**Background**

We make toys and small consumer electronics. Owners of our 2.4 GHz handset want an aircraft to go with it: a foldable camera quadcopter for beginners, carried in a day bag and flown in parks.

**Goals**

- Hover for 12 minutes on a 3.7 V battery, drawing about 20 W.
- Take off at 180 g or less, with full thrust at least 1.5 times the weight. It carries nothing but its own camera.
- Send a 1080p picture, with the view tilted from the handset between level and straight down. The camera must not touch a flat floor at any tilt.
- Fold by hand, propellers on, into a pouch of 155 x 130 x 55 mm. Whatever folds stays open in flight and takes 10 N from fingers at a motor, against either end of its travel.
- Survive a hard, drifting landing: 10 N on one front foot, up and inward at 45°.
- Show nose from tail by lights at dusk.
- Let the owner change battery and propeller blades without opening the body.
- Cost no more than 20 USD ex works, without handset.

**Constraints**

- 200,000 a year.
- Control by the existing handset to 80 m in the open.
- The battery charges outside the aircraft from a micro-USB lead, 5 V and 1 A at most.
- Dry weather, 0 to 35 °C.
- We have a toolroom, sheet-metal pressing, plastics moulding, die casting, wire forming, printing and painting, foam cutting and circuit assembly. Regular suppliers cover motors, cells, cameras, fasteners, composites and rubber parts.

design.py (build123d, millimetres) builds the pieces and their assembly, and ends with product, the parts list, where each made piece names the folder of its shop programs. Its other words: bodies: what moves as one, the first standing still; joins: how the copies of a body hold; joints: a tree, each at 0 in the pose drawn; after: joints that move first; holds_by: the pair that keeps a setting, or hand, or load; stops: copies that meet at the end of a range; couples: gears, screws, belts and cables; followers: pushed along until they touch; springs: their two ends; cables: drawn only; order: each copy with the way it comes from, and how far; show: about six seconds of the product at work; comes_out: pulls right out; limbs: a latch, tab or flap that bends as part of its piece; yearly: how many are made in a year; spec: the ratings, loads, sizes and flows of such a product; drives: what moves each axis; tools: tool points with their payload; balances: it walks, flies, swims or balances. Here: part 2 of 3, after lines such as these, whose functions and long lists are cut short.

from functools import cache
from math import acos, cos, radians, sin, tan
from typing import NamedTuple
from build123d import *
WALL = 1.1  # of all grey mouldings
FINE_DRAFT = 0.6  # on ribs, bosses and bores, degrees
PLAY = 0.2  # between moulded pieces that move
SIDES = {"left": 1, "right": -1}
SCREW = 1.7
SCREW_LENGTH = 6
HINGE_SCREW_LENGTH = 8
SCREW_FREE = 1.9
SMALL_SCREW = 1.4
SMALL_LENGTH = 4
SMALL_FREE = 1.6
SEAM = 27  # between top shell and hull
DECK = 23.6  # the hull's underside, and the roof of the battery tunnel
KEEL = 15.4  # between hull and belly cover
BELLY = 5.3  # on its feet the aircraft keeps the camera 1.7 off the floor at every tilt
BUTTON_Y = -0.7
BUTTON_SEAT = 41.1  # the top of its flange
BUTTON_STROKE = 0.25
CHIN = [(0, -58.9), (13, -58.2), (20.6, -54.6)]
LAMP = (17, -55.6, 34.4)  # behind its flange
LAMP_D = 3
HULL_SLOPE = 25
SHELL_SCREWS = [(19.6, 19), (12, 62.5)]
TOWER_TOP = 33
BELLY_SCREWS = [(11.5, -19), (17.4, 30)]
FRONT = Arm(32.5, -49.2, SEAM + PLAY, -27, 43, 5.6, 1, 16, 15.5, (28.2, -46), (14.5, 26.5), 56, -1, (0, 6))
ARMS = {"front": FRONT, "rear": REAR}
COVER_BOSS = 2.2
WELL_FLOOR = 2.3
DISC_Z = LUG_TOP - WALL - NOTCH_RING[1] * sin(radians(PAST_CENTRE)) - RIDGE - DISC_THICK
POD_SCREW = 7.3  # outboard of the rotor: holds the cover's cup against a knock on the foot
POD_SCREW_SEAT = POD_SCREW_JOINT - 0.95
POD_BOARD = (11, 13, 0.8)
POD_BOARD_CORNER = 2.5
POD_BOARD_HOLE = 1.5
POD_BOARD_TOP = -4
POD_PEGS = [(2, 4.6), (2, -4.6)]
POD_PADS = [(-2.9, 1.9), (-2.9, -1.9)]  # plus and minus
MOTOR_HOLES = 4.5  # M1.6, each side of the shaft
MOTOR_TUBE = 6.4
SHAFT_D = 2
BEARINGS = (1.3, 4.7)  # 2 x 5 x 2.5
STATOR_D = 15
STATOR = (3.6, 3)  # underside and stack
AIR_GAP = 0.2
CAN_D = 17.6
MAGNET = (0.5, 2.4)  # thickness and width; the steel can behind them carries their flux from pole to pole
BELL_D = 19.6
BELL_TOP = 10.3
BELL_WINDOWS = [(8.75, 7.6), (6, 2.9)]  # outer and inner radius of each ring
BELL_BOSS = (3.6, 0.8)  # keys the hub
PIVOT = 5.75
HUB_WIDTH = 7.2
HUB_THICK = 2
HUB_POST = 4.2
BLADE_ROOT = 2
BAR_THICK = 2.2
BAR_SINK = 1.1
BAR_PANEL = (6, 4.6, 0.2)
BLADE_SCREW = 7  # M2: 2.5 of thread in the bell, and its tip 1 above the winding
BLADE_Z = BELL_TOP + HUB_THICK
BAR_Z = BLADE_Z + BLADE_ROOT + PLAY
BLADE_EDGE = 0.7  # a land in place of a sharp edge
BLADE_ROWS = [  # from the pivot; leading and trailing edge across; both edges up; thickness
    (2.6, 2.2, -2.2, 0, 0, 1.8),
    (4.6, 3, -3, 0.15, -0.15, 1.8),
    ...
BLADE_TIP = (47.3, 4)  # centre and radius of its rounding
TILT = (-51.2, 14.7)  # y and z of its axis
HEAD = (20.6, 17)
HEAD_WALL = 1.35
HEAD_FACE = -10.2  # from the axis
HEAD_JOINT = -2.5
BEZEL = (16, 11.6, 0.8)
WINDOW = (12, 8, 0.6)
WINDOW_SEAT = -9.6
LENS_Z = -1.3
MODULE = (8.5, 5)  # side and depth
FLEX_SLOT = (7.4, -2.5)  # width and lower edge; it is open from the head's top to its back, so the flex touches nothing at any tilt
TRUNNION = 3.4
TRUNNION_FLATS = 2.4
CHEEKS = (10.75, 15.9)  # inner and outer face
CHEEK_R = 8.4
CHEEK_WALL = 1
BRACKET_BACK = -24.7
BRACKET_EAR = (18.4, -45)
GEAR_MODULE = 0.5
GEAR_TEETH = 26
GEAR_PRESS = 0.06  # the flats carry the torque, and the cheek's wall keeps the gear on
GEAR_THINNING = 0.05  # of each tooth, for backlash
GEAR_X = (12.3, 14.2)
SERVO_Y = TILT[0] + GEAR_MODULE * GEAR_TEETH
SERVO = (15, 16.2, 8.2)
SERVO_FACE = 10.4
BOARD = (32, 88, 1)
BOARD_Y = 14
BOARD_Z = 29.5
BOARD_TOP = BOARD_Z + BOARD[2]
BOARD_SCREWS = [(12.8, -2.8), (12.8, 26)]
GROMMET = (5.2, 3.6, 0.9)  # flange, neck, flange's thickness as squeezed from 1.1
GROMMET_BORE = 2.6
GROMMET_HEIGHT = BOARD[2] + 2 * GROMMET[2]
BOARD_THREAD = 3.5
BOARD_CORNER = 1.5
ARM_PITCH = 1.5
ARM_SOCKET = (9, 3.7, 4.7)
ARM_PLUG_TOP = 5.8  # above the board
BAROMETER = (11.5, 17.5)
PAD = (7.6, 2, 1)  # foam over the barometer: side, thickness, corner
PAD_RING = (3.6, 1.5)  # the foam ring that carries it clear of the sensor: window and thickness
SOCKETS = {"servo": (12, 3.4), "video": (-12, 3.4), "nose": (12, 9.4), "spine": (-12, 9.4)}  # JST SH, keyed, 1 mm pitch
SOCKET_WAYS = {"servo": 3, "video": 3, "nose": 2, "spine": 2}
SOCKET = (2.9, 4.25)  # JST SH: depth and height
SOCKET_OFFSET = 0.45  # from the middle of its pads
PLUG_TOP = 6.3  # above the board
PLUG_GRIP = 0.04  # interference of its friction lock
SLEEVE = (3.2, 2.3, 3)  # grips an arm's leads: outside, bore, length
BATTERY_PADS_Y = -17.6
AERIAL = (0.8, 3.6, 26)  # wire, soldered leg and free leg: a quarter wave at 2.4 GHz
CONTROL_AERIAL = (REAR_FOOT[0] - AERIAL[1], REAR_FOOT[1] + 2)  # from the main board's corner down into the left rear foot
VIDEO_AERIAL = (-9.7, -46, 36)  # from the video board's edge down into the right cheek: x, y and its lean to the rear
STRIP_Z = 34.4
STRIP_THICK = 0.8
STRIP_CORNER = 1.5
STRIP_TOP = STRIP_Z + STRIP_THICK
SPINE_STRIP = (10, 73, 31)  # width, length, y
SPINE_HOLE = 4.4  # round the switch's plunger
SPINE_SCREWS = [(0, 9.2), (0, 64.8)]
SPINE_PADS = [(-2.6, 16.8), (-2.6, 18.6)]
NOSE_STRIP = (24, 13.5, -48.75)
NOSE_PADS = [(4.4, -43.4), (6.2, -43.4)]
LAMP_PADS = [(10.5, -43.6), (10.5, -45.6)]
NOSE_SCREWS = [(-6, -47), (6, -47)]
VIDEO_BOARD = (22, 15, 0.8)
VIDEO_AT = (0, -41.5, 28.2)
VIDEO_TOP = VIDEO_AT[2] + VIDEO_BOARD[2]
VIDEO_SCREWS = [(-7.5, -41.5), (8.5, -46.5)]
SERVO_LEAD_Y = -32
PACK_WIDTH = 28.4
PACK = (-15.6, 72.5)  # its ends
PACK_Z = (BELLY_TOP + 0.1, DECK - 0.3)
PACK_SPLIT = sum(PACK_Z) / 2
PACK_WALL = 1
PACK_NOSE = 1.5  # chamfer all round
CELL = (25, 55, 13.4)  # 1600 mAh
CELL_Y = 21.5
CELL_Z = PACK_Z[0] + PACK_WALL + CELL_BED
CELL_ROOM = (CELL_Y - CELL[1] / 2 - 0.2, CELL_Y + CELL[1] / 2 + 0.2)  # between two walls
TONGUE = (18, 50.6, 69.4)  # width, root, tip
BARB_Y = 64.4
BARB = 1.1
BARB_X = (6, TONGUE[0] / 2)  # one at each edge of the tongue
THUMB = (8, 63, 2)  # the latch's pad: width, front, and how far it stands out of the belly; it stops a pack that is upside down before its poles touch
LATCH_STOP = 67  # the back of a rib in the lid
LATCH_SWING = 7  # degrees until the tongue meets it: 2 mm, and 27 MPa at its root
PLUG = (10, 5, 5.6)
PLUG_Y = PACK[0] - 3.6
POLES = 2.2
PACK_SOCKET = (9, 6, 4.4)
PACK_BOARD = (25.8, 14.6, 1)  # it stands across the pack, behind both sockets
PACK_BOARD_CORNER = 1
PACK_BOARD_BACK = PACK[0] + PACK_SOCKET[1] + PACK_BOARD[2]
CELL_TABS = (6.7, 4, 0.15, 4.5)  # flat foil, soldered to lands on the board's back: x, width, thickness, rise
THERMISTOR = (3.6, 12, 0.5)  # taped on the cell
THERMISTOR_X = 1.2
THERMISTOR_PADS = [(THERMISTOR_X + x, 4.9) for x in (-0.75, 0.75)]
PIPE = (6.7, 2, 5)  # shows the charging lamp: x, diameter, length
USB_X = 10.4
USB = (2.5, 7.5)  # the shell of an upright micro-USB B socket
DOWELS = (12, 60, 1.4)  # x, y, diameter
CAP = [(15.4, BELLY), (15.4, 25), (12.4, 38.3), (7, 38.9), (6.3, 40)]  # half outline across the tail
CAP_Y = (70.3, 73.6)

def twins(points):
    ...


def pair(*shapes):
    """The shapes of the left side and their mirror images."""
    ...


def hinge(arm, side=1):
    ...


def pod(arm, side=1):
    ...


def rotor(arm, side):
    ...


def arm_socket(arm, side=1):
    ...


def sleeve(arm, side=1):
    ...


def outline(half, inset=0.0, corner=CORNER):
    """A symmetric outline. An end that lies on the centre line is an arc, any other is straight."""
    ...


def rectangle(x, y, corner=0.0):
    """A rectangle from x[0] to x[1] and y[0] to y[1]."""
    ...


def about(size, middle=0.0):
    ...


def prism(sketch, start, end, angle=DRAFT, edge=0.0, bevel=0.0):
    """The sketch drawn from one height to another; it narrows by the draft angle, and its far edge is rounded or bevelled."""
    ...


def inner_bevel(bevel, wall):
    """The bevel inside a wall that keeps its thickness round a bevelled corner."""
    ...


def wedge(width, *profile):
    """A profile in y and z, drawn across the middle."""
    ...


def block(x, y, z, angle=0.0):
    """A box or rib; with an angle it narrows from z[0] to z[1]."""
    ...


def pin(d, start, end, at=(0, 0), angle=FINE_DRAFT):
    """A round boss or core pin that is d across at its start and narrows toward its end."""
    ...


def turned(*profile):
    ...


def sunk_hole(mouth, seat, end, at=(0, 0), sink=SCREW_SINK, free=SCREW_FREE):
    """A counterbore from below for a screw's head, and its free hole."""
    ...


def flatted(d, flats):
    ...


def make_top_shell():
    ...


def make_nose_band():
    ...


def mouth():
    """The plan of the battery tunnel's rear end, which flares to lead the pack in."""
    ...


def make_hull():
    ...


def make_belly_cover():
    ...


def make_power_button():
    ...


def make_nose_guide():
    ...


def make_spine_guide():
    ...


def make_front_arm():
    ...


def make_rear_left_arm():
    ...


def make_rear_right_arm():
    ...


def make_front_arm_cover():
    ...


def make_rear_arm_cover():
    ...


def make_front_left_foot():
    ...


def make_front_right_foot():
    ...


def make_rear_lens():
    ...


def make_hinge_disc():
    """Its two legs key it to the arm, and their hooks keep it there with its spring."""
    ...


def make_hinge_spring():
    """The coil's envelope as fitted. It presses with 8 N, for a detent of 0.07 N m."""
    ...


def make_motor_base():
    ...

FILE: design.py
def stator_section():
    with BuildSketch() as sketch:
        Circle(STATOR_D / 2)
        Circle(STATOR_D / 2 - 0.6, mode=Mode.SUBTRACT)
        with PolarLocations(STATOR_D / 2, 9, 20):
            Rectangle(2, 1.1, mode=Mode.SUBTRACT)
        with PolarLocations(5.3, 9):
            Rectangle(3.6, 1.3)
        Circle(MOTOR_TUBE / 2 + 0.8)
        Circle(MOTOR_TUBE / 2, mode=Mode.SUBTRACT)
    return sketch.sketch


def make_motor_stator():
    with BuildPart() as stator:
        extrude(Plane.XY.offset(STATOR[0]) * stator_section(), STATOR[1])
    return stator.part


def make_motor_winding():
    middle = STATOR[0] + STATOR[1] / 2
    with BuildPart() as winding:
        for k in range(9):
            with BuildSketch(Plane.YZ.rotated((0, 0, 40 * k)).offset(4.2)):
                with Locations((0, middle)):
                    RectangleRounded(2.8, STATOR[1] + 2, 0.9)
                    Rectangle(1.3, STATOR[1], mode=Mode.SUBTRACT)
            extrude(amount=2.5)
        add(turned((4.4, STATOR[0] - 1.2), (5.2, STATOR[0] - 1.2), (5.2, STATOR[0] - 0.6), (4.4, STATOR[0] - 0.6)))  # star point
    return winding.part


def make_motor_magnets():
    with BuildPart() as ring:
        with BuildSketch(Plane.XY.offset(STATOR[0] - 0.4)):
            Circle(CAN_D / 2)
            Circle(STATOR_D / 2 + AIR_GAP + MAGNET[0], mode=Mode.SUBTRACT)
            with PolarLocations(STATOR_D / 2 + AIR_GAP + MAGNET[0] / 2, 12):
                Rectangle(*MAGNET)
        extrude(amount=STATOR[1] + 0.8)
    return ring.part


def make_motor_bell():
    rim, can = BELL_D / 2, CAN_D / 2
    with BuildPart() as bell:
        with BuildSketch(Plane.XZ):
            Polygon((can, 6), (rim, 6), (rim, 7.9), (rim - 0.4, 8.3), (8.9, 8.4), (7.5, BELL_TOP - 0.2), (7.2, BELL_TOP), (6.4, BELL_TOP), (6, 9.5), (2.9, 9.5),
                    (2.4, BELL_TOP), (SHAFT_D / 2, BELL_TOP), (SHAFT_D / 2, 7.2), (1.4, 7.2), (1.8, 8.3), (7.6, 8.3), (8.4, 7), (can, 7), align=None)
        revolve(axis=Axis.Z)
        # six windows between the spokes, and six in the shoulder
        with BuildSketch(Plane.XY.offset(7)) as windows:
            for outer, inner in BELL_WINDOWS:
                Circle(outer)
                Circle(inner, mode=Mode.SUBTRACT)
            with PolarLocations(rim / 2, 6):
                Rectangle(rim, 1.5, mode=Mode.SUBTRACT)
            fillet(windows.vertices(), 0.45)
        extrude(amount=4, mode=Mode.SUBTRACT)
        for x in (-PIVOT, PIVOT):
            add(pin(BELL_BOSS[0], 8.3, BELL_TOP + BELL_BOSS[1], (x, 0), 0))
            add(pin(2, 7, BELL_TOP + BELL_BOSS[1], (x, 0), 0), mode=Mode.SUBTRACT)
    return bell.part


def make_motor_shaft():
    r = SHAFT_D / 2
    return turned((0, 0.3), (r, 0.3), (r, 0.85), (0.75, 0.85), (0.75, BEARINGS[0]), (r, BEARINGS[0]), (r, BELL_TOP + 1.5), (r - 0.3, BELL_TOP + 1.8), (0, BELL_TOP + 1.8))


def make_motor_clip():
    with BuildPart() as clip:
        with BuildSketch():
            Circle(1.6)
            Circle(0.75, mode=Mode.SUBTRACT)
            Rectangle(2, 1.2, align=(Align.MIN, Align.CENTER), mode=Mode.SUBTRACT)
        extrude(amount=0.4)
    return clip.part


def make_bearing_outer():
    return turned((1.75, 0), (2.5, 0), (2.5, 2.5), (1.75, 2.5))


def make_bearing_inner():
    return turned((1, 0), (1.7, 0), (1.7, 2.5), (1, 2.5))


# ---------------------------------------------------------------- propellers


def hub_outline():
    with BuildSketch() as sketch:
        SlotCenterToCenter(2 * PIVOT, HUB_WIDTH)
    return sketch.sketch


def hub_holes():
    """The screws' free holes, each with a socket for one of the bell's bosses."""
    return [sunk_hole(0, BELL_BOSS[1] + 0.1, BAR_Z - BELL_TOP, (x, 0), BELL_BOSS[0] + 0.1, 2.2) for x in (-PIVOT, PIVOT)]


def make_hub():
    with BuildPart() as hub:
        add(prism(hub_outline(), HUB_THICK, 0, 12))
        add([pin(HUB_POST, HUB_THICK, BAR_Z - BELL_TOP, (x, 0), 0) for x in (-PIVOT, PIVOT)])  # the blades turn on these posts
        add([*hub_holes(), pin(SHAFT_D + 0.1, 0, HUB_THICK, angle=0)], mode=Mode.SUBTRACT)
    return hub.part


def make_hub_bar():
    with BuildPart() as bar:
        add(prism(hub_outline(), 0, BAR_THICK, 2, edge=0.5))
        with Locations((-PIVOT, 0, BAR_THICK), (PIVOT, 0, BAR_THICK)):
            CounterBoreHole(1.1, 2.15, BAR_SINK)
        add(prism(rectangle(about(BAR_PANEL[0]), about(BAR_PANEL[1]), 0.8), BAR_THICK, BAR_THICK - BAR_PANEL[2], 30), mode=Mode.SUBTRACT)
    return bar.part


def blade_section(reach, lead, trail, lead_z, trail_z, thick):
    """A cambered section with a small land at each edge."""
    nose, tail, land = Vector(reach, lead, lead_z), Vector(reach, trail, trail_z), Vector(0, 0, BLADE_EDGE / 2)
    deepest = nose + (tail - nose) * 0.42 + Vector(0, 0, 0.04 * max(lead - trail - 6, 0))
    half = Vector(0, 0, thick / 2)
    with BuildLine() as section:
        Spline(nose + land, deepest + half, tail + land)
        Line(tail + land, tail - land)
        Spline(tail - land, deepest - half, nose - land)
        Line(nose - land, nose + land)
    return Face(section.wire())


def make_anticlockwise_blade():
    centre, radius = BLADE_TIP
    with BuildPart() as blade:
        loft([blade_section(*row) for row in BLADE_ROWS])
        with BuildSketch(Plane.XY.offset(-5)):
            add(rectangle((centre + 1, 60), about(20)))
            with Locations((centre, (BLADE_ROWS[-1][1] + BLADE_ROWS[-1][2]) / 2)):
                Circle(radius, mode=Mode.SUBTRACT)
        extrude(amount=10, mode=Mode.SUBTRACT)
        Cylinder(HUB_WIDTH / 2 - 0.1, BLADE_ROOT)
        Hole((HUB_POST + PLAY) / 2)
    return blade.part


def make_clockwise_blade():
    with BuildPart() as blade:
        mirror(make_anticlockwise_blade(), about=Plane.XZ)
    return blade.part


# ---------------------------------------------------------------- camera, about its axis; sketches face forward


def head_section(inset=0.0):
    with BuildSketch() as sketch:
        Rectangle(HEAD[0] - 2 * inset, HEAD[1] - 2 * inset)
        fillet(sketch.vertices().group_by(Axis.Y)[0], 4.2 - inset)
        fillet(sketch.vertices().group_by(Axis.Y)[-1], 2.2 - inset)
    return sketch.sketch


def window_outline(inset=0.0):
    return Pos(0, LENS_Z) * rectangle(about(WINDOW[0] - 2 * inset), about(WINDOW[1] - 2 * inset), WINDOW[1] / 2 - 0.3 - inset)


def head_front_room():
    return Plane.XZ * prism(head_section(HEAD_WALL), -HEAD_JOINT, -WINDOW_SEAT - 1, 1)


def head_panel():
    """The shallow panel on top of the head."""
    return Plane.XZ * block(about(15), (HEAD[1] / 2 - 0.4, HEAD[1] / 2 + 1.5), (-HEAD_JOINT, -HEAD_FACE - 1.6), FINE_DRAFT)


def make_camera_front():
    inner = -WINDOW_SEAT - 1
    with BuildPart() as front:
        add(Plane.XZ * prism(head_section(), -HEAD_JOINT, -HEAD_FACE, 1, edge=1.2))
        add(Plane.XZ * prism(Pos(0, LENS_Z) * rectangle(about(BEZEL[0]), about(BEZEL[1]), 3), -HEAD_FACE, BEZEL[2] - HEAD_FACE, 15))
        add(Plane.XZ * prism(window_outline(), -WINDOW_SEAT, BEZEL[2] - HEAD_FACE, -8), mode=Mode.SUBTRACT)
        add(head_panel(), mode=Mode.SUBTRACT)
        # hollow, the ribs that centre the module, and the lens hole
        add(head_front_room(), mode=Mode.SUBTRACT)
        add(pair(Plane.XZ * block((MODULE[0] / 2 + 0.05, MODULE[0] / 2 + 1.25), about(7, LENS_Z), (inner, inner - 2.5))))
        add(Plane.XZ * pin(6.2, inner, -WINDOW_SEAT, (0, LENS_Z), 0), mode=Mode.SUBTRACT)
    return front.part


def head_back_body(inset=0.0):
    radius = HEAD[1] / 2 - inset
    with BuildPart() as body:
        with BuildSketch(Plane.YZ):
            with BuildLine():
                Polyline((0, radius), (HEAD_JOINT, radius), (HEAD_JOINT, -radius), (0, -radius))
                ThreePointArc((0, -radius), (radius - 0.2, 0), (0, radius))
            make_face()
        extrude(amount=HEAD[0], both=True)
        add(Plane.XZ * prism(head_section(inset + 0.02), -HEAD_JOINT, -HEAD[1], FINE_DRAFT), mode=Mode.INTERSECT)
    return body.part


def flex_slot():
    return Plane.XZ * block(about(FLEX_SLOT[0]), (FLEX_SLOT[1], HEAD[1] / 2 + 2), (-HEAD_JOINT, -HEAD[1] / 2 - 1), FINE_DRAFT)


def make_camera_back():
    inside, roof = (size / 2 - HEAD_WALL for size in HEAD)
    with BuildPart() as back:
        add(head_back_body())
        add(Plane.YZ * pin(TRUNNION, -GEAR_X[0] + 0.1, GEAR_X[0] - 0.1, angle=0))
        add(Plane.YZ * prism(Rot(0, 0, 90) * flatted(TRUNNION, TRUNNION_FLATS), GEAR_X[0] - 0.1, GEAR_X[1], 0))
        add(head_back_body(HEAD_WALL), mode=Mode.SUBTRACT)
        # ribs that reach into the front half, and the slot for the flex cable
        for z in (-3, 3):
            add(pair(Plane.XZ * block((inside - 1.3, inside + 0.6), about(1.2, z), (-HEAD_JOINT, -6.9), -FINE_DRAFT)))
            add(pair(Plane.XZ * block((inside - 1.3, inside - 0.05), about(1.2, z), (-HEAD_JOINT, 1.2 - HEAD_JOINT))))
        for x, way in ((0, -1), *((side * (FLEX_SLOT[0] / 2 + 1.8), 1) for side in SIDES.values())):
            add(Plane.XZ * block(about(1.2, x), (way * (roof - 1.3), way * HEAD[1]), (-HEAD_JOINT, -6.9), -FINE_DRAFT) & head_back_body(HEAD_WALL / 2))
            add(Plane.XZ * block(about(1.2, x), (way * (roof - 1.3), way * (roof - 0.05)), (-HEAD_JOINT, 1.2 - HEAD_JOINT)))
        add(flex_slot(), mode=Mode.SUBTRACT)
    return back.part


def make_camera_window():
    with BuildPart() as window:
        extrude(Plane.XZ.offset(-WINDOW_SEAT) * window_outline(0.1), WINDOW[2])
    return window.part


def make_camera_module():
    side, depth = MODULE
    with BuildPart() as module:
        with BuildSketch(Plane.XZ):
            Rectangle(side, side)
        extrude(amount=-depth)
        with BuildSketch(Plane.XZ):
            Circle(3)
        extrude(amount=0.9)
    return module.part


def make_tilt_gear():
    """Involute teeth of 20 degrees."""
    pitch = GEAR_MODULE * GEAR_TEETH / 2
    base, root, tip = pitch * cos(radians(20)), pitch - 1.25 * GEAR_MODULE, pitch + GEAR_MODULE

    def flank(radius, way):
        pressure = acos(min(base / radius, 1))
        angle = radians(90 / GEAR_TEETH - 20) - GEAR_THINNING / (2 * pitch) + tan(radians(20)) - tan(pressure) + pressure
        return radius * cos(angle), way * radius * sin(angle)

    with BuildPart() as gear:
        with BuildSketch(mode=Mode.PRIVATE) as tooth:
            with BuildLine():
                for way in (1, -1):
                    Line(flank(root - 0.2, way), flank(base, way))
                    ThreePointArc(flank(base, way), flank(pitch, way), flank(tip, way))
                for radius in (root - 0.2, tip):
                    Line(flank(radius, 1), flank(radius, -1))
            make_face()
        with BuildSketch():
            Circle(root)
            with PolarLocations(0, GEAR_TEETH):
                add(tooth.sketch)
            add(flatted(TRUNNION - GEAR_PRESS, TRUNNION_FLATS - GEAR_PRESS), rotation=90, mode=Mode.SUBTRACT)
        extrude(amount=GEAR_X[1] - GEAR_X[0])
    return gear.part


def make_servo_case():
    """A 2 g servo about its output."""
    length, width, thick = SERVO
    with BuildPart() as case:
        add(block((SERVO_FACE - length, SERVO_FACE), (-thick / 2, width - thick / 2), about(thick)))
        fillet(case.edges().filter_by(Axis.X), 0.8)
        add(Plane.YZ * pin(TRUNNION + 0.1, SERVO_FACE - 3, SERVO_FACE, angle=0), mode=Mode.SUBTRACT)
    return case.part


def make_servo_output():
    with BuildPart() as shaft:
        add(Plane.YZ * pin(TRUNNION, SERVO_FACE - 3, GEAR_X[0] - 0.1, angle=0))
        add(Plane.YZ * prism(Rot(0, 0, 90) * flatted(TRUNNION, TRUNNION_FLATS), GEAR_X[0] - 0.1, GEAR_X[1], 0))
    return shaft.part


def cheek_profile(inset=0.0):
    front, low = TILT[0] - CHEEK_R + inset, TILT[1] - CHEEK_R + inset
    back, lean = BRACKET_BACK - inset, (SEAM - low) * tan(radians(FINE_DRAFT))
    with BuildSketch(Plane.YZ) as sketch:
        Polygon((front - lean / 2, SEAM), (front + lean / 2, low), (back - lean, low), (back, SEAM), align=None)
        corners = sketch.vertices().group_by(Axis.Y)[0].sort_by(Axis.X)
        fillet(corners[0], CHEEK_R - inset)
        fillet(sketch.vertices().group_by(Axis.Y)[0].sort_by(Axis.X)[-1], 2.5 - inset)
    return extrude(sketch.sketch, 2 * CHEEKS[1], both=True, mode=Mode.PRIVATE)


def hull_underside():
    """What lies above the camera bracket: the deck and the slope of the chin."""
    slope = (SEAM - DECK) * tan(radians(HULL_SLOPE))
    with BuildPart() as solid:
        with BuildSketch(Plane.YZ):
            Polygon((-90, SEAM), (CHIN[1][1] - 0.3, SEAM), (CHIN[1][1] - 0.3 + slope, DECK), (0, DECK), (0, 50), (-90, 50), align=None)
        extrude(amount=50, both=True)
    return solid.part


def bracket_rooms():
    """The hollows of the camera bracket, which open upward."""
    inner, outer = CHEEKS
    low = TILT[1] - CHEEK_R
    pocket = block((inner + CHEEK_WALL, outer - CHEEK_WALL), (-70, 0), (SEAM, low), FINE_DRAFT) & cheek_profile(CHEEK_WALL)
    bay = block(about(2 * inner), (-70, 0), (SEAM, low), FINE_DRAFT) & cheek_profile(CHEEK_WALL)
    gap = block(about(2 * inner), (-70, SERVO_Y - SERVO[2] / 2 + 0.2), (SEAM, 0), FINE_DRAFT)
    return [*pair(pocket), bay, gap, *pair(bearing_slot(TILT[0])), bearing_slot(SERVO_Y)]


def bearing_slot(y):
    half, flare = (TRUNNION + PLAY) / 2, (SEAM - TILT[1]) * tan(radians(FINE_DRAFT))
    with BuildPart() as slot:
        with BuildSketch(Plane.YZ.offset(CHEEKS[0] - 1)):
            with Locations((y, TILT[1])):
                Circle(half)
                Polygon((-half, 0), (half, 0), (half + flare, SEAM - TILT[1]), (-half - flare, SEAM - TILT[1]), align=None)
        extrude(amount=CHEEK_WALL + 2)
    return slot.part


def make_camera_bracket():
    x, y = BRACKET_EAR
    floor = TILT[1] - CHEEK_R + CHEEK_WALL
    with BuildPart() as bracket:
        add(cheek_profile())
        add(block(about(2 * CHEEKS[1]), (-70, 0), (SEAM, 0), FINE_DRAFT), mode=Mode.INTERSECT)
        add(hull_underside(), mode=Mode.SUBTRACT)
        # ears, gear pockets, bearing slots and the servo's bed
        with BuildSketch(Plane.XY.offset(DECK)):
            with Locations((0, y)):
                SlotCenterToCenter(2 * x, 4.6)
            with Locations(twins([BRACKET_EAR])):
                Circle(SCREW_FREE / 2, mode=Mode.SUBTRACT)
        extrude(amount=-1.2)
        for room in bracket_rooms():
            add(room, mode=Mode.SUBTRACT)
        for rib in (-1, 7):
            add(block(about(1.1, rib), (SERVO_Y - 2, SERVO_Y + 9), (floor, TILT[1] - SERVO[2] / 2), FINE_DRAFT))
        add(block(about(1.1, SERVO_FACE - SERVO[0] - 0.6), (SERVO_Y - 2, SERVO_Y + 4), (floor, TILT[1]), FINE_DRAFT))
    return bracket.part



ON_PIPE = Location((PIPE[0], PACK[0], PACK_SPLIT), (-90, 0, 0))


def pack_body(end, inset=0.0):
    """Half of the pack, with its chamfered nose; inset, it is the room inside."""
    way, nose = (1 if end > PACK_SPLIT else -1), inner_bevel(PACK_NOSE, inset)
    front, face = PACK[0] + inset, end - way * inset
    with BuildSketch() as plan:
        add(rectangle(about(PACK_WIDTH - 2 * inset), (front, PACK[1] - inset)))
        chamfer(plan.vertices().group_by(Axis.Y)[0], nose)
        fillet(plan.vertices().group_by(Axis.Y)[-1], 1.2 - inset / 2)
    with BuildPart() as body:
        add(prism(plan.sketch, PACK_SPLIT, face, FINE_DRAFT, edge=0 if inset else 0.8))
        add(wedge(PACK_WIDTH, (front, face), (front + nose, face), (front, face - way * nose)), mode=Mode.SUBTRACT)
    return body.part


def pack_ports():
    """The notches in the pack's front wall, for the power socket, the micro-USB socket and the light pipe."""
    front = (PACK[0] - 1, PACK[0] + PACK_WALL + 0.2)
    mouths = (((PACK_SOCKET[0] + 0.1, 0), PACK_SOCKET[2]), ((USB[0] + PLAY, USB_X), USB[1] + PLAY))
    seat = PIPE[1] / 2 + 0.03
    pipe = ON_PIPE * turned((0, -1), (seat + 0.4, -1), (seat + 0.4, 0), (seat, 0.4), (seat, PACK_WALL + 0.2), (0, PACK_WALL + 0.2))
    return [*(block(about(*across), front, about(high, PACK_SPLIT)) for across, high in mouths), pipe]


def pack_half(end):
    way, (front, back) = (1 if end > PACK_SPLIT else -1), CELL_ROOM
    floor, across = end - way * PACK_WALL, about(PACK_WIDTH - PACK_WALL)
    with BuildPart() as half:
        add(pack_body(end))
        add([pack_body(end, PACK_WALL), *pack_ports()], mode=Mode.SUBTRACT)
        # walls that shut the cell in; the tabs pass through the gap at the weld
        add(block(across, (front - 1.05, front), (floor, PACK_SPLIT + way * 0.4), FINE_DRAFT))
        add(block(across, (back, back + 1.05), (floor, PACK_SPLIT), FINE_DRAFT))
        # ribs before and behind the board; the inner pair parts the cell's tabs from the socket's joints
        add(block(about(1.2), (PACK[0] + PACK_WALL + 1, PACK_BOARD_BACK - PACK_BOARD[2] - 0.05), (floor, floor - way * 1.5), FINE_DRAFT))
        for x in (CELL_TABS[0] - CELL_TABS[1] / 2 - 0.7, PACK_WIDTH / 2 - PACK_WALL - 0.3):
            add(pair(block(about(1.05, x), (PACK_BOARD_BACK + 0.05, front - 0.5), (floor, PACK_SPLIT + way * 0.4), FINE_DRAFT)))
        # bosses for the dowels
        add(pair(pin(3.6, floor, PACK_SPLIT, DOWELS[:2])))
    return half.part


def thumb_pad(inset=0.0):
    return prism(rectangle(about(THUMB[0] - 2 * inset), (THUMB[1] + inset, TONGUE[2] - inset), 1.4 - inset), PACK_Z[0] + inset, BELLY - THUMB[2] + inset, edge=0 if inset else 0.6)


def make_battery_tray():
    width, root, tip = TONGUE
    low, floor = PACK_Z[0], PACK_Z[0] + PACK_WALL
    with BuildPart() as tray:
        add(pack_half(low))
        # the latch: a tongue in the floor, with two barbs and a hollow pad
        with BuildSketch(Plane.XY.offset(low)):
            add(rectangle(about(width + 2), (root, tip + 1), 0.4))
            add(rectangle(about(width), (root, tip)), mode=Mode.SUBTRACT)
        extrude(amount=PACK_WALL, mode=Mode.SUBTRACT)
        barb = wedge(BARB_X[1] - BARB_X[0], (BARB_Y - 2.6, low), (BARB_Y - 0.6, low - BARB), (BARB_Y, low - BARB), (BARB_Y, low))
        add([*pair(Pos(sum(BARB_X) / 2, 0) * barb), thumb_pad()])
        add(thumb_pad(PACK_WALL), mode=Mode.SUBTRACT)
        # the cell's bed, and the dowels that locate the lid
        add(pair(block((4, 8), (CELL_ROOM[0] + 2, CELL_ROOM[1] - 2), (floor, CELL_Z))))
        add(pair(pin(DOWELS[2], PACK_SPLIT, PACK_SPLIT + 2, DOWELS[:2])))
    return tray.part


def make_battery_lid():
    roof, floor = PACK_Z[1] - PACK_WALL, PACK_Z[0] + PACK_WALL
    swept = Location((0, TONGUE[1], floor), (LATCH_SWING, 0, 0)) * block(about(PACK_WIDTH), (0, PACK_WIDTH), (-PACK_WIDTH, 0))
    with BuildPart() as lid:
        add(pack_half(PACK_Z[1]))
        # the latch's stop, a notch for the thermistor's leads and the dowels' holes
        add(block(about(TONGUE[0] - 4), (LATCH_STOP - 1.2, LATCH_STOP), (roof, floor), FINE_DRAFT) - swept)
        add(block(about(THERMISTOR[0], THERMISTOR_X), (PACK_BOARD_BACK, CELL_ROOM[0]), (roof, PACK_SPLIT), -FINE_DRAFT), mode=Mode.SUBTRACT)
        add(pair(pin(DOWELS[2] + 0.06, PACK_SPLIT, roof, DOWELS[:2])), mode=Mode.SUBTRACT)
    return lid.part


def cap_room():
    return Plane.XZ * prism(outline(CAP, WALL, 0.6), -CAP_Y[0], -PACK[1], 0)


def make_battery_cap():
    with BuildPart() as cap:
        add(Plane.XZ * prism(outline(CAP, 0, 1), -CAP_Y[0], -CAP_Y[1], 2, edge=0.6))
        add(cap_room(), mode=Mode.SUBTRACT)
        # a rib that locates the case, and the finger grip
        add(block(about(20), (CAP_Y[0], PACK[1]), (PACK_Z[1] + 0.1, PACK_Z[1] + 1.3)))
        add([block(about(14), (CAP_Y[1], CAP_Y[1] + 0.4), about(1, z)) for z in (13, 15.5, 18)])
    return cap.part


def make_cell():
    x, width, foil, rise = CELL_TABS
    board, level = PACK_BOARD_BACK - CELL_Y, PACK_SPLIT - CELL_Z
    with BuildPart() as cell:
        Box(*CELL, align=(Align.CENTER, Align.CENTER, Align.MIN))
        fillet(cell.edges().filter_by(Axis.Y), 2.5)
        add(pair(block(about(width, x), (board, -CELL[1] / 2), about(foil, level)), block(about(width, x), (board, board + foil), (level, level + rise))))
    return cell.part


def make_thermistor():
    return block(about(THERMISTOR[0]), (0, THERMISTOR[1]), (0, THERMISTOR[2]))


def make_light_pipe():
    """The pack's front wall lies between its sunk head and its collar."""
    radius, length, back = PIPE[1] / 2, PIPE[2], PACK_WALL + 0.15
    return turned((0, 0), (radius + 0.35, 0), (radius, 0.35), (radius, back), (radius + 0.4, back), (radius + 0.4, back + 0.6), (radius, back + 0.6), (radius, length), (0, length))


def make_pack_board():
    return bare_board(*PACK_BOARD, [], 0, PACK_BOARD_CORNER)


def make_pack_socket():
    """The origin lies between the poles, at the pack's front."""
    width, depth, high = PACK_SOCKET
    with BuildPart() as socket:
        add(block(about(width), (0, depth), about(high)))
        add(pair(block(about(1.6, POLES), (0, depth), about(3.2))), mode=Mode.SUBTRACT)
    return socket.part


def make_usb_socket():
    """Micro-USB B: the mouth is 6.9 x 1.85, with two bevelled corners and a tongue."""
    def mouth(wall):
        x, y = 1.85 / 2 + wall, 6.9 / 2 + wall
        with BuildSketch() as sketch:
            Rectangle(2 * x, 2 * y)
            chamfer(sketch.vertices().group_by(Axis.X)[-1], 0.75)
        return sketch.sketch

    with BuildPart() as socket:
        add(prism(mouth(0.3), 0, PACK_SOCKET[1], 0))
        add(prism(mouth(0), PACK_SOCKET[1], PACK_SOCKET[1] - 3.5, 0), mode=Mode.SUBTRACT)
        add(block(about(0.6, -0.35), about(5), (1, PACK_SOCKET[1] - 0.8)))
    return socket.part


def make_pack_contact():
    with BuildPart() as contact:
        add(block(about(1.6), (0.5, PACK_SOCKET[1]), about(3.2)))
        with BuildSketch():
            Polygon((-0.7, 0.5), (0.7, 0.5), (0.3, 1.3), (0.3, 5), (-0.3, 5), (-0.3, 1.3), align=None)
        extrude(amount=1.6, both=True, mode=Mode.SUBTRACT)
    return contact.part


def make_plug_blade():
    with BuildPart() as blade:
        with BuildSketch(Plane.YZ):
            Polygon((-0.8, -1.3), (7.4, -1.3), (8, -0.7), (8, 0.7), (7.4, 1.3), (0.8, 1.3), (0.8, PLUG[2] / 2 + 0.8), (-0.8, PLUG[2] / 2 + 0.8), align=None)
        extrude(amount=0.3, both=True)
    return blade.part

def make_plug_housing():
    with BuildPart() as housing:
        Box(*PLUG)
        with Locations((-POLES, 0, 0), (POLES, 0, 0)):
            add(make_plug_blade(), mode=Mode.SUBTRACT)
        add(pin(SMALL_SCREW, -PLUG[2] / 2, PLUG[2] / 2 - 1.5, angle=0), mode=Mode.SUBTRACT)
    return housing.part


# ---------------------------------------------------------------- boards and small parts


def bare_board(width, length, thick, holes, d, corner=STRIP_CORNER):
    with BuildPart() as board:
        with BuildSketch():
            RectangleRounded(width, length, corner)
            for hole in holes:
                with Locations(hole):
                    Circle(d / 2, mode=Mode.SUBTRACT)
        extrude(amount=thick)
    return board.part


def make_main_board():
    return bare_board(*BOARD, [(x, y - BOARD_Y) for x, y in twins(BOARD_SCREWS)], GROMMET[1], BOARD_CORNER)


def make_spine_strip():
    with BuildPart() as strip:
        add(bare_board(*SPINE_STRIP[:2], STRIP_THICK, [(x, y - SPINE_STRIP[2]) for x, y in SPINE_SCREWS], SMALL_FREE))
        with Locations((0, BUTTON_Y - SPINE_STRIP[2], STRIP_THICK)):
            Hole(SPINE_HOLE / 2)
    return strip.part


def make_nose_strip():
    return bare_board(*NOSE_STRIP[:2], STRIP_THICK, [(x, y - NOSE_STRIP[2]) for x, y in NOSE_SCREWS], SMALL_FREE)


def make_pod_board():
    return bare_board(*POD_BOARD, POD_PEGS, POD_BOARD_HOLE, POD_BOARD_CORNER)


def make_video_board():
    with BuildPart() as board:
        add(bare_board(*VIDEO_BOARD, [(x, y - VIDEO_AT[1]) for x, y in VIDEO_SCREWS], SMALL_FREE))
        top, front = VIDEO_BOARD[2], -VIDEO_BOARD[1] / 2
        add(block((-1, 9), (-3, 6), (top, top + 1.8)))  # screening can
        add(block((-7, -2), (3, 6.5), (top, top + 2.6)))  # socket of the lead to the main board
        add(block(about(9), (front, front + 3), (top, top + 1.2)))  # socket of the flex cable, with its mouth at the front edge
    return board.part


def make_grommet():
    flange, neck, thick = GROMMET
    bore, top = GROMMET_BORE / 2, BOARD[2] + thick
    return turned((bore, -thick), (flange / 2, -thick), (flange / 2, 0), (neck / 2, 0), (neck / 2, BOARD[2]), (flange / 2, BOARD[2]), (flange / 2, top), (bore, top))


def make_lead_sleeve():
    outside, bore, length = SLEEVE
    with BuildPart() as tube:
        with BuildSketch(Plane.YZ):
            Circle(outside / 2)
            Circle(bore / 2, mode=Mode.SUBTRACT)
        extrude(amount=length / 2, both=True)
    return tube.part


def make_barometer_pad():
    with BuildPart() as pad:
        with BuildSketch():
            RectangleRounded(PAD[0], PAD[0], PAD[2])
        extrude(amount=PAD[1])
    return pad.part


def make_barometer_ring():
    with BuildPart() as ring:
        with BuildSketch():
            RectangleRounded(PAD[0], PAD[0], PAD[2])
            RectangleRounded(PAD_RING[0], PAD_RING[0], PAD[2] / 2, mode=Mode.SUBTRACT)
        extrude(amount=PAD_RING[1])
    return ring.part


def make_aerial():
    wire, soldered, free = AERIAL
    with BuildPart() as aerial:
        with BuildLine(Plane.XZ):
            FilletPolyline((0, 0), (soldered, 0), (soldered, -free), radius=1.2)
        with BuildSketch(Plane.YZ):
            Circle(wire / 2)
        sweep()
    return aerial.part


def make_switch_body():
    with BuildPart() as body:
        Box(6, 6, 3.5, align=(Align.CENTER, Align.CENTER, Align.MIN))
        with GridLocations(7.5, 4.5, 2, 2):
            Box(1.5, 0.7, 0.3, align=(Align.CENTER, Align.CENTER, Align.MIN))
        with Locations((0, 0, 3.5)):
            Hole(1.85, 0.8 + BUTTON_STROKE)
    return body.part


def make_switch_plunger():
    return turned((0, 2.7), (1.75, 2.7), (1.75, 4.15), (1.6, 4.3), (0, 4.3))


def plug_body(ways, grip=0.0):
    """The part of a JST SH plug that enters its socket, with the rib that keys it."""
    with BuildPart() as body:
        add(block(about(ways + 1), about(1.9 + grip), (1, SOCKET[1])))
        add(block((ways / 2 + 0.5, ways / 2 + 0.75), (0.25, 0.95), (1, SOCKET[1])))
    return body.part


def signal_socket(ways):
    with BuildPart() as socket:
        add(block(about(ways + 2), about(SOCKET[0]), (0, SOCKET[1])))
        add(plug_body(ways), mode=Mode.SUBTRACT)
    return socket.part


def signal_plug(ways):
    with BuildPart() as plug:
        add(plug_body(ways, PLUG_GRIP))
        add(block(about(ways + 2), about(SOCKET[0] - 0.1), (SOCKET[1], PLUG_TOP)))
    return plug.part


def make_three_way_socket():
    return signal_socket(3)


def make_two_way_socket():
    return signal_socket(2)


def make_three_way_plug():
    return signal_plug(3)


def make_two_way_plug():
    return signal_plug(2)


def arm_plug_body(grip=0.0):
    """The part of a Pico-SPOX plug that enters its socket, with the two ribs that key it."""
    width, depth, high = ARM_SOCKET
    with BuildPart() as body:
        add(block(about(width - 1.2), about(depth - 1.5 + grip), (1, high)))
        add(pair(block((width / 2 - 1.4, width / 2 - 0.6), (0, depth / 2 - 0.35), (1, high))))
    return body.part


def make_arm_socket():
    width, depth, high = ARM_SOCKET
    with BuildPart() as socket:
        add(block(about(width), about(depth), (0, high)))
        add(arm_plug_body(), mode=Mode.SUBTRACT)
    return socket.part


def make_arm_plug():
    width, depth, high = ARM_SOCKET
    with BuildPart() as plug:
        add(arm_plug_body(PLUG_GRIP))
        add(block(about(width), about(depth - 0.6), (high, ARM_PLUG_TOP)))
    return plug.part


def make_nose_lamp():
    with BuildPart() as lamp:
        with BuildSketch(Plane.XZ):
            with BuildLine():
                Polyline((0, 5.2), (0, 0), (1.9, 0), (1.9, 1), (LAMP_D / 2, 1), (LAMP_D / 2, 3.7))
                RadiusArc((LAMP_D / 2, 3.7), (0, 5.2), -LAMP_D / 2)
            make_face()
        revolve(axis=Axis.Z)
        with Locations((-1.25, 0), (1.25, 0)):
            Box(0.5, 0.5, 4, align=(Align.CENTER, Align.CENTER, Align.MAX))
    return lamp.part


def pan_screw(d, length, head, high, point=0.0):
    """A cross-recessed pan head screw; the shank points to -z."""
    with BuildPart() as screw:
        with BuildSketch(Plane.XZ) as half:
            tip = [(0.15, -length), (d / 2, point - length)] if point else [(d / 2, -length)]
            Polygon((0, -length), *tip, (d / 2, 0), (head / 2, 0), (head / 2, high), (0, high), align=None)
            fillet(half.vertices().group_by(Axis.Y)[-1].sort_by(Axis.X)[-1], high / 2)
        revolve(axis=Axis.Z)
        with BuildSketch(Plane.XY.offset(high)):
            Rectangle(0.55 * head, 0.14 * head)
            Rectangle(0.14 * head, 0.55 * head)
        extrude(amount=-high / 2, mode=Mode.SUBTRACT)
    return screw.part


def make_case_screw():
    return pan_screw(SCREW, SCREW_LENGTH, 3.2, 1.4, 1.35)


def make_hinge_screw():
    return pan_screw(SCREW, HINGE_SCREW_LENGTH, 3.2, 1.4, 1.35)


def make_board_screw():
    """Its shoulder seats on the boss, so that the grommet is squeezed by a set amount."""
    with BuildPart() as screw:
        add(pan_screw(SCREW, GROMMET_HEIGHT + BOARD_THREAD, 4.4, 1, 0.8))
        add(pin(GROMMET_BORE, 0, -GROMMET_HEIGHT, angle=0))
    return screw.part


def make_small_screw():
    return pan_screw(SMALL_SCREW, SMALL_LENGTH, 2.7, 1.15, 1.1)


def make_motor_screw():
    return pan_screw(1.6, 3, 3.2, 1.3)


def make_blade_screw():
    return pan_screw(2, BLADE_SCREW, 4, 1.6)


# ---------------------------------------------------------------- places

CORNERS = {f"{end} {hand}": (arm, side) for end, arm in ARMS.items() for hand, side in SIDES.items()}
UP, DOWN, FORWARD, BACK = (0, 0, 1), (0, 0, -1), (0, -1, 0), (0, 1, 0)
FLIP = Rot(180, 0, 0)
HINGES = [hinge(*corner) for corner in CORNERS.values()]
PODS = [pod(*corner) for corner in CORNERS.values()]
ROTORS = [rotor(*corner) for corner in CORNERS.values()]
DISCS = [place * Pos(0, 0, DISC_Z) for place in HINGES]
PIVOTS = [[place * Rot(0, 0, turn) * Pos(PIVOT, 0, 0) for turn in (0, 180)] for place in ROTORS]
SPINS = [side * arm.spin for arm, side in CORNERS.values()]
CAMERA = Pos(0, *TILT)
SERVO_PLACE = Pos(0, SERVO_Y, TILT[1])
MESH = Rot(180 / GEAR_TEETH, 0, 0)
ON_PACK_BOARD = Location((0, PACK_BOARD_BACK, PACK_SPLIT), (90, 0, 0))
ON_X = Plane.YZ.offset(GEAR_X[0]).location
VIDEO_AERIAL_PLACE = Location((*VIDEO_AERIAL[:2], VIDEO_TOP + AERIAL[0] / 2), (VIDEO_AERIAL[2], 0, 180))


def sockets(ways):
    return [Pos(x, y + SOCKET_OFFSET, BOARD_TOP) for name, (x, y) in SOCKETS.items() if SOCKET_WAYS[name] == ways]


def blades(spin):
    return [pivot * Location((0, 0, BLADE_Z + (BLADE_ROOT + PLAY) / 2), (0, 0, side * swung))
            for (arm, side), pivots in zip(CORNERS.values(), PIVOTS) if side * arm.spin == spin for pivot, swung in zip(pivots, arm.swung)]


if __name__ == "__main__":
    front_arm, front_cover, rear_cover = make_front_arm(), make_front_arm_cover(), make_rear_arm_cover()
    lens, pod_board, disc, spring = make_rear_lens(), make_pod_board(), make_hinge_disc(), make_hinge_spring()
    base, stator, winding, magnets, bell = make_motor_base(), make_motor_stator(), make_motor_winding(), make_motor_magnets(), make_motor_bell()
    shaft, clip, outer_ring, inner_ring = make_motor_shaft(), make_motor_clip(), make_bearing_outer(), make_bearing_inner()
    hub, hub_bar, clockwise, anticlockwise = make_hub(), make_hub_bar(), make_clockwise_blade(), make_anticlockwise_blade()
    gear, grommet, aerial, lamp, contact, plug_blade = make_tilt_gear(), make_grommet(), make_aerial(), make_nose_lamp(), make_pack_contact(), make_plug_blade()
    case_screw, small_screw, motor_screw, blade_screw = make_case_screw(), make_small_screw(), make_motor_screw(), make_blade_screw()
    hinge_screw, board_screw, lead_sleeve = make_hinge_screw(), make_board_screw(), make_lead_sleeve()
    assembly = Compound(children=[
        Location() * make_hull(),  # Hull-1
        Location() * make_top_shell(),  # Top shell-1
        Location() * make_belly_cover(),  # Belly cover-1
        Location() * make_nose_band(),  # Nose band-1
        Location() * make_nose_guide(),  # Nose guide-1
        Location() * make_spine_guide(),  # Spine guide-1
        Pos(0, BUTTON_Y, BUTTON_SEAT) * make_power_button(),  # Power button-1
        *[Location((side * LAMP[0], LAMP[1], LAMP[2]), (90, 0, 0)) * lamp for side in SIDES.values()],  # Nose lamp
        *[place * front_arm for place in HINGES[:2]],  # Front arm
        HINGES[2] * make_rear_left_arm(),  # Rear left arm-1
        HINGES[3] * make_rear_right_arm(),  # Rear right arm-1
        *[place * front_cover for place in HINGES[:2]],  # Front arm cover
        *[place * rear_cover for place in HINGES[2:]],  # Rear arm cover
        PODS[0] * make_front_left_foot(),  # Front left foot-1
        PODS[1] * make_front_right_foot(),  # Front right foot-1
        *[place * lens for place in PODS[2:]],  # Rear lens
        *[place * Pos(0, 0, POD_BOARD_TOP) * FLIP * pod_board for place in PODS],  # Pod board
        *[place * disc for place in DISCS],  # Hinge disc
        *[place * Pos(0, 0, WELL_FLOOR) * spring for place in HINGES],  # Hinge spring
        *[place * base for place in PODS],  # Motor base
        *[place * stator for place in PODS],  # Motor stator
        *[place * winding for place in PODS],  # Motor winding
        *[place * Pos(0, 0, z) * outer_ring for place in PODS for z in BEARINGS],  # Bearing outer ring
        *[place * Pos(0, 0, z) * inner_ring for place in ROTORS for z in BEARINGS],  # Bearing inner ring
        *[place * shaft for place in ROTORS],  # Motor shaft
        *[place * Pos(0, 0, BEARINGS[0] - 0.4) * clip for place in ROTORS],  # Motor clip
        *[place * magnets for place in ROTORS],  # Motor magnet ring
        *[place * bell for place in ROTORS],  # Motor bell
        *[place * Pos(0, 0, BELL_TOP) * hub for place in ROTORS],  # Hub
        *[place * clockwise for place in blades(-1)],  # Clockwise blade
        *[place * anticlockwise for place in blades(1)],  # Anticlockwise blade
        *[place * Pos(0, 0, BAR_Z) * hub_bar for place in ROTORS],  # Hub bar
        Location() * make_camera_bracket(),  # Camera bracket-1
        CAMERA * make_camera_front(),  # Camera front-1
        CAMERA * make_camera_back(),  # Camera back-1
        CAMERA * make_camera_window(),  # Camera window-1
        CAMERA * Pos(0, WINDOW_SEAT + 1, LENS_Z) * make_camera_module(),  # Camera module-1
        CAMERA * ON_X * gear,  # Tilt gear-1
        SERVO_PLACE * MESH * ON_X * gear,  # Tilt gear-2
        SERVO_PLACE * make_servo_case(),  # Servo case-1
        SERVO_PLACE * MESH * make_servo_output(),  # Servo output-1
        Pos(0, BOARD_Y, BOARD_Z) * make_main_board(),  # Main board-1
        *[Pos(x, y, BOARD_Z) * grommet for x, y in twins(BOARD_SCREWS)],  # Grommet
        *[sleeve(*corner) * lead_sleeve for corner in CORNERS.values()],  # Lead sleeve
        Pos(0, BUTTON_Y, BOARD_TOP) * make_switch_body(),  # Switch body-1
        Pos(0, BUTTON_Y, BOARD_TOP) * make_switch_plunger(),  # Switch plunger-1
        *[place * make_three_way_socket() for place in sockets(3)],  # Three-way socket
        *[place * make_two_way_socket() for place in sockets(2)],  # Two-way socket
        *[place * make_three_way_plug() for place in sockets(3)],  # Three-way plug
        *[place * make_two_way_plug() for place in sockets(2)],  # Two-way plug
        *[arm_socket(*corner) * make_arm_socket() for corner in CORNERS.values()],  # Arm socket
        *[arm_socket(*corner) * make_arm_plug() for corner in CORNERS.values()],  # Arm plug
        Pos(*BAROMETER, BOARD_TOP) * make_barometer_ring(),  # Barometer ring-1
        Pos(*BAROMETER, BOARD_TOP + PAD_RING[1]) * make_barometer_pad(),  # Barometer pad-1
        Pos(VIDEO_AT) * make_video_board(),  # Video board-1
        Pos(*CONTROL_AERIAL, BOARD_TOP + AERIAL[0] / 2) * aerial,  # Aerial-1
        VIDEO_AERIAL_PLACE * aerial,  # Aerial-2
        Pos(0, NOSE_STRIP[2], STRIP_Z) * make_nose_strip(),  # Nose strip-1
        Pos(0, SPINE_STRIP[2], STRIP_Z) * make_spine_strip(),  # Spine strip-1
        Pos(0, PLUG_Y, PACK_SPLIT) * make_plug_housing(),  # Plug housing-1
        *[Pos(side * POLES, PLUG_Y, PACK_SPLIT) * plug_blade for side in SIDES.values()],  # Plug blade
        Location() * make_battery_tray(),  # Battery tray-1
        Location() * make_battery_lid(),  # Battery lid-1
        Location() * make_battery_cap(),  # Battery cap-1
        Pos(0, CELL_Y, CELL_Z) * make_cell(),  # Cell-1
        Pos(THERMISTOR_X, CELL_ROOM[0] + 3, CELL_Z + CELL[2]) * make_thermistor(),  # Thermistor-1
        ON_PIPE * make_light_pipe(),  # Light pipe-1
        ON_PACK_BOARD * make_pack_board(),  # Pack board-1
        ON_PACK_BOARD * Pos(USB_X, 0, PACK_BOARD[2]) * make_usb_socket(),  # USB socket-1
        Pos(0, PACK[0], PACK_SPLIT) * make_pack_socket(),  # Pack socket-1
        *[Pos(side * POLES, PACK[0], PACK_SPLIT) * contact for side in SIDES.values()],  # Pack contact
        *[place * Pos(0, 0, -1) * FLIP * hinge_screw for place in HINGES],  # Hinge screw
        *[Pos(x, y, TOWER_TOP - 1.2) * FLIP * case_screw for x, y in twins(SHELL_SCREWS)],  # Case screw
        *[Pos(x, y, KEEL - 1.2) * FLIP * case_screw for x, y in twins(BELLY_SCREWS)],  # Case screw
        *[Pos(x, y, BOARD_TOP + GROMMET[2]) * board_screw for x, y in twins(BOARD_SCREWS)],  # Board screw
        *[Pos(x, y, DECK - 1.2) * FLIP * case_screw for x, y in twins([BRACKET_EAR])],  # Case screw
        *[hinge(arm, side) * Pos(x, 0, COVER_BOSS - 1) * FLIP * small_screw for arm, side in CORNERS.values() for x in arm.screws],  # Small screw
        *[place * Pos(POD_SCREW, 0, POD_SCREW_SEAT) * FLIP * small_screw for place in PODS],  # Small screw
        *[Pos(x, y, STRIP_Z) * FLIP * small_screw for x, y in NOSE_SCREWS + SPINE_SCREWS],  # Small screw
        *[Pos(x, y, VIDEO_TOP) * small_screw for x, y in VIDEO_SCREWS],  # Small screw
        Pos(0, PLUG_Y, PACK_SPLIT - PLUG[2] / 2 - WALL) * FLIP * small_screw,  # Small screw-19
        *[place * Pos(0, y, -WALL) * FLIP * motor_screw for place in PODS for y in (-MOTOR_HOLES, MOTOR_HOLES)],  # Motor screw
        *[pivot * Pos(0, 0, BAR_Z + BAR_THICK - BAR_SINK) * blade_screw for pivots in PIVOTS for pivot in pivots],  # Blade screw
    ])


# ---------------------------------------------------------------- wiring

BATTERY_WIRE = 1.8  # 18 AWG
MOTOR_WIRE = 0.8  # 28 AWG
LIGHT_WIRE = 0.5  # 32 AWG
BUNDLE = [(-0.35, -0.4), (0.45, -0.4), (-0.35, 0.4), (0.35, 0.25), (0.35, 0.75)]  # an arm's five leads, across and up
ARM_PINS = (2, 0, -2, 1, -1)  # their places in the plug: three phases, and the light's plus and minus between them


def spot(place, *xyz):
    return (place * Pos(*xyz)).position


def lead(d, colour, points, start=None, end=None):
    """A wire through (body, point); it runs smoothly from each point to the next."""
    spots = [Vector(point) for _, point in points]
    steps = [(b - a).normalized() for a, b in zip(spots, spots[1:])]
    ways = [Vector(start) if start else steps[0], *(a + b for a, b in zip(steps, steps[1:])), Vector(end) if end else steps[-1]]
    through = [[body, [round(v, 2) for v in at], [round(v, 3) for v in way.normalized()]] for (body, _), at, way in zip(points, spots, ways)]
    return {"d": d, "finish": f"{colour} plastic", "through": through}


def fixed(*points):
    return [("frame", point) for point in points]


def arm_leads(name):
    """Three phases and the light's pair: along the arm, under its root, half round the post, through a sleeve on the deck, up past the main board's edge and down into their plug.
    Folding unwinds them from the post into a loop in the shoulder."""
    arm, side = CORNERS[name]
    place, body, turn = hinge(arm, side), f"{name} arm", side * arm.fold
    leads = []
    for k, ((across, up), way_in) in enumerate(zip(BUNDLE, ARM_PINS)):
        if k < 3:
            v = 0.9 * ((k + 1) % 3 - 1) + 0.6
            out = [(arm.length - 6.3, v, arm.seat + 2.6), (arm.length - 9.8, v + 0.5, min(arm.seat + 0.8, 4.2))]
            start = (-0.5 if arm is FRONT else -1, 0, -1)
        else:
            u, v = POD_PADS[k - 3]
            low, v = arm.seat + POD_BOARD_TOP, turn * v
            out = [(arm.length + u, v, low), (arm.length + u - 0.7, v, low + 1.5), (arm.length + u - 3.4, 0.8 * v + 0.4, low + 2.4), (arm.length - 10.5, 0.3 * v + 1.5, 3.3)]
            start = UP
        along = [(u, 2.6 + across, 3.25 + up) for u in arm.screws[::-1]]
        root = [(6.8, 2.1 + across, 0.85 + up), (2.8, 4.4 + across, -1.1 + up)]
        lug = spot(place, -14, turn * (2.8 + across), -1.3 + up)
        throat = [] if arm is FRONT else [(26.6, 39.4 - across, DECK + 1.4 + up)]
        inside = throat + [tuple(spot(sleeve(arm), u, -arm.fold * across, up)) for u in about(SLEEVE[2])]
        end = spot(arm_socket(arm, side), way_in * ARM_PITCH, 0, ARM_PLUG_TOP)
        if arm is FRONT:
            rise = [(14 + across, -32.6 - up, BOARD_TOP), ((14 + abs(end.X)) / 2, -32.2 - up, end.Z - 0.6), (abs(end.X), end.Y - 3, end.Z + 2.6)]
        else:
            rise = [(17.4 + up, 41.4 - across, BOARD_Z), (16.4 + up, 43.4 - across, end.Z - 2), (abs(end.X) + 1.4, end.Y - 3.2, end.Z + 2.3)]
        points = [(body, spot(place, u, turn * v, z)) for u, v, z in out + along + root] + fixed(lug, *((side * x, y, z) for x, y, z in inside + rise), end)
        way = spot(place, *start) - place.position
        leads.append(lead(MOTOR_WIRE if k < 3 else LIGHT_WIRE, ("blue", "yellow", "white", "red", "black")[k], points, tuple(way), DOWN))
    return leads


def plugged(socket, colours, route):
    """A lead of several wires that rises from its start and ends in its keyed plug on the main board."""
    x, y = SOCKETS[socket]
    shifts = [k - (len(colours) - 1) / 2 for k in range(len(colours))]
    return [lead(LIGHT_WIRE, colour, fixed(*route(k, shift), (x + shift, y + SOCKET_OFFSET, BOARD_TOP + PLUG_TOP)), UP, DOWN) for k, (colour, shift) in enumerate(zip(colours, shifts))]


def body_leads():
    x, y, z = LAMP
    power, signal = ("red", "black"), ("red", "black", "white")
    servo_top, video_top, high = TILT[1] + SERVO[2] / 2, VIDEO_TOP + 2.6, BOARD_TOP + PLUG_TOP
    sensor_z = CELL_Z + CELL[2] + THERMISTOR[2] / 2
    return [
        *(lead(0.3, "black", [("battery", (across, *point)) for point in ((CELL_ROOM[0] + 3, sensor_z), (CELL_ROOM[0] + 0.6, sensor_z), (PACK_BOARD_BACK, PACK_SPLIT + up))], FORWARD, FORWARD)
          for across, up in THERMISTOR_PADS),
        *(lead(BATTERY_WIRE, colour, fixed((side * POLES, PLUG_Y, PACK_SPLIT + PLUG[2] / 2 + 0.8), (side * POLES, BATTERY_PADS_Y, BOARD_Z)), UP, UP) for colour, side in zip(power, SIDES.values())),
        *plugged("servo", signal, lambda k, s: [(0.6 * s, SERVO_LEAD_Y, servo_top), (0.6 * s, SERVO_LEAD_Y, BOARD_TOP), (1 + 0.7 * s, -24, high - 0.5), (12 + s, -4, high + 2.4), (12 + s, 0.8, high + 2.6)]),
        *plugged("video", signal, lambda k, s: [(s - 4.5, VIDEO_AT[1] + 4.8, video_top), (0.7 * s - 3, -30, high - 1), (0.7 * s - 3, -22, high), (s - 12, -4, high + 2.4), (s - 12, 0.8, high + 2.6)]),
        *plugged("nose", power, lambda k, s: [(*NOSE_PADS[k], STRIP_TOP), (NOSE_PADS[k][0] - 0.2, -42.2, high + 0.4), (4 + s, -38, high + 1.6), (4 + s, -24, high + 2.4), (12 + s, -4, high + 3.8), (12 + s, 6.2, high + 3.4)]),
        *plugged("spine", power, lambda k, s: [(*SPINE_PADS[k], STRIP_TOP), (-5.4, 19 + 2 * k, high + 1.8), (s - 7.5, 30, high + 1.8), (-12, 36 + s, high + 1.6), (-16 - s, 30, high + 1.6), (-14 - s, 16, high + 3)]),
        *(lead(LIGHT_WIRE, colour, fixed((side * (x + leg), y + 4, z), (side * (15.6 + leg), pad[1] - 1.6, STRIP_Z - 1.8), (side * (pad[0] + 1.9), pad[1], STRIP_Z - 2.2), (side * pad[0], pad[1], STRIP_Z)), BACK, UP)
          for side in SIDES.values() for colour, leg, pad in zip(power, (1.25, -1.25), LAMP_PADS)),
        # the flex turns up about the tilt axis at radius 3.6, straightens as the head looks down, and loops back into its socket
        lead(0.2, "orange", [("camera", spot(CAMERA, 0, WINDOW_SEAT + 1 + MODULE[1], LENS_Z)),
                             *fixed((0, TILT[0], TILT[1] + 4), (0, TILT[0] - 0.8, DECK), (0, TILT[0] - 1.8, VIDEO_AT[2] - 0.8), (0, VIDEO_AT[1] - VIDEO_BOARD[1] / 2, VIDEO_TOP + 0.6))], BACK, BACK),
    ]


# ---------------------------------------------------------------- product


def copies(name, *numbers):
    return [f"{name}-{n}" for n in numbers]


def two(name, n):
    return copies(name, 2 * n - 1, 2 * n)


def made(name, material, finish):
    return name, {"folder": name.lower().replace(" ", "_"), "material": material, "finish": finish}


def bought(name, sold_as, material, finish, grams, **more):
    return name, {"bought": sold_as, "material": material, "finish": finish, "grams": grams, **more}


def tapped(d, pitch, *holes):
    return [{"male": False, "d": d, "pitch": pitch, "from": start, "to": end} for start, end in holes]


def put(names, way=UP, travel=25):
    return {"put": [names] if isinstance(names, str) else names, "from": way, "travel": travel}


def stowed(name, turns=0):
    """A propeller ready for folding: its hub across the arm, and both blades toward the hinge."""
    arm = CORNERS[name][0]
    across = arm.fold * 90
    return {f"{name} rotor": 360 * turns + arm.spin * (arm.angle + across - arm.propeller),
            f"{name} blade 1": arm.spin * (across - arm.swung[0]), f"{name} blade 2": arm.spin * (-across - arm.swung[1])}


GREY, BLACK = "#c9cacf plastic", "black plastic"
MOTOR = "brushless outrunner motor 1503, 4200 KV, 3.7 V, 3.5 A, N38SH magnets, shaft 2, two ball bearings"
SERVO_NAME = "micro servo 2 g, 3.7 V, 0.02 N m"
SWITCH = "tactile switch 6 x 6 x 4.3, surface mount, 1.6 N"
PLUG_NAME = "battery plug, 2 blades, 15 A"
SOCKET_NAME = "battery socket for 2 blades, upright, board mount, 15 A"
ARM_COPIES = ["Front arm-1", "Front arm-2", "Rear left arm-1", "Rear right arm-1"]
COVER_COPIES = copies("Front arm cover", 1, 2) + copies("Rear arm cover", 1, 2)
LENS_COPIES = ["Front left foot-1", "Front right foot-1", *two("Rear lens", 1)]
BLADE_COPIES = [two("Clockwise blade", 1), two("Anticlockwise blade", 1), two("Anticlockwise blade", 2), two("Clockwise blade", 2)]
CAMERA_COPIES = ["Camera front-1", "Camera back-1", "Camera window-1", "Camera module-1", "Tilt gear-1"]
SOCKET_COPIES = two("Three-way socket", 1) + two("Two-way socket", 1) + copies("Arm socket", 1, 2, 3, 4)
SLEEVE_COPIES = copies("Lead sleeve", 1, 2, 3, 4)
PLUG_COPIES = two("Three-way plug", 1) + two("Two-way plug", 1) + copies("Arm plug", 1, 2, 3, 4)
PACK_COPIES = ["Battery tray-1", "Battery lid-1", "Battery cap-1", "Cell-1", "Thermistor-1", "Light pipe-1", "Pack board-1", "USB socket-1", "Pack socket-1", *two("Pack contact", 1)]
bodies, joints, stops, followers, springs, drives, arm_steps, propeller_steps = {"frame": []}, [], [], [], [], [], [], []
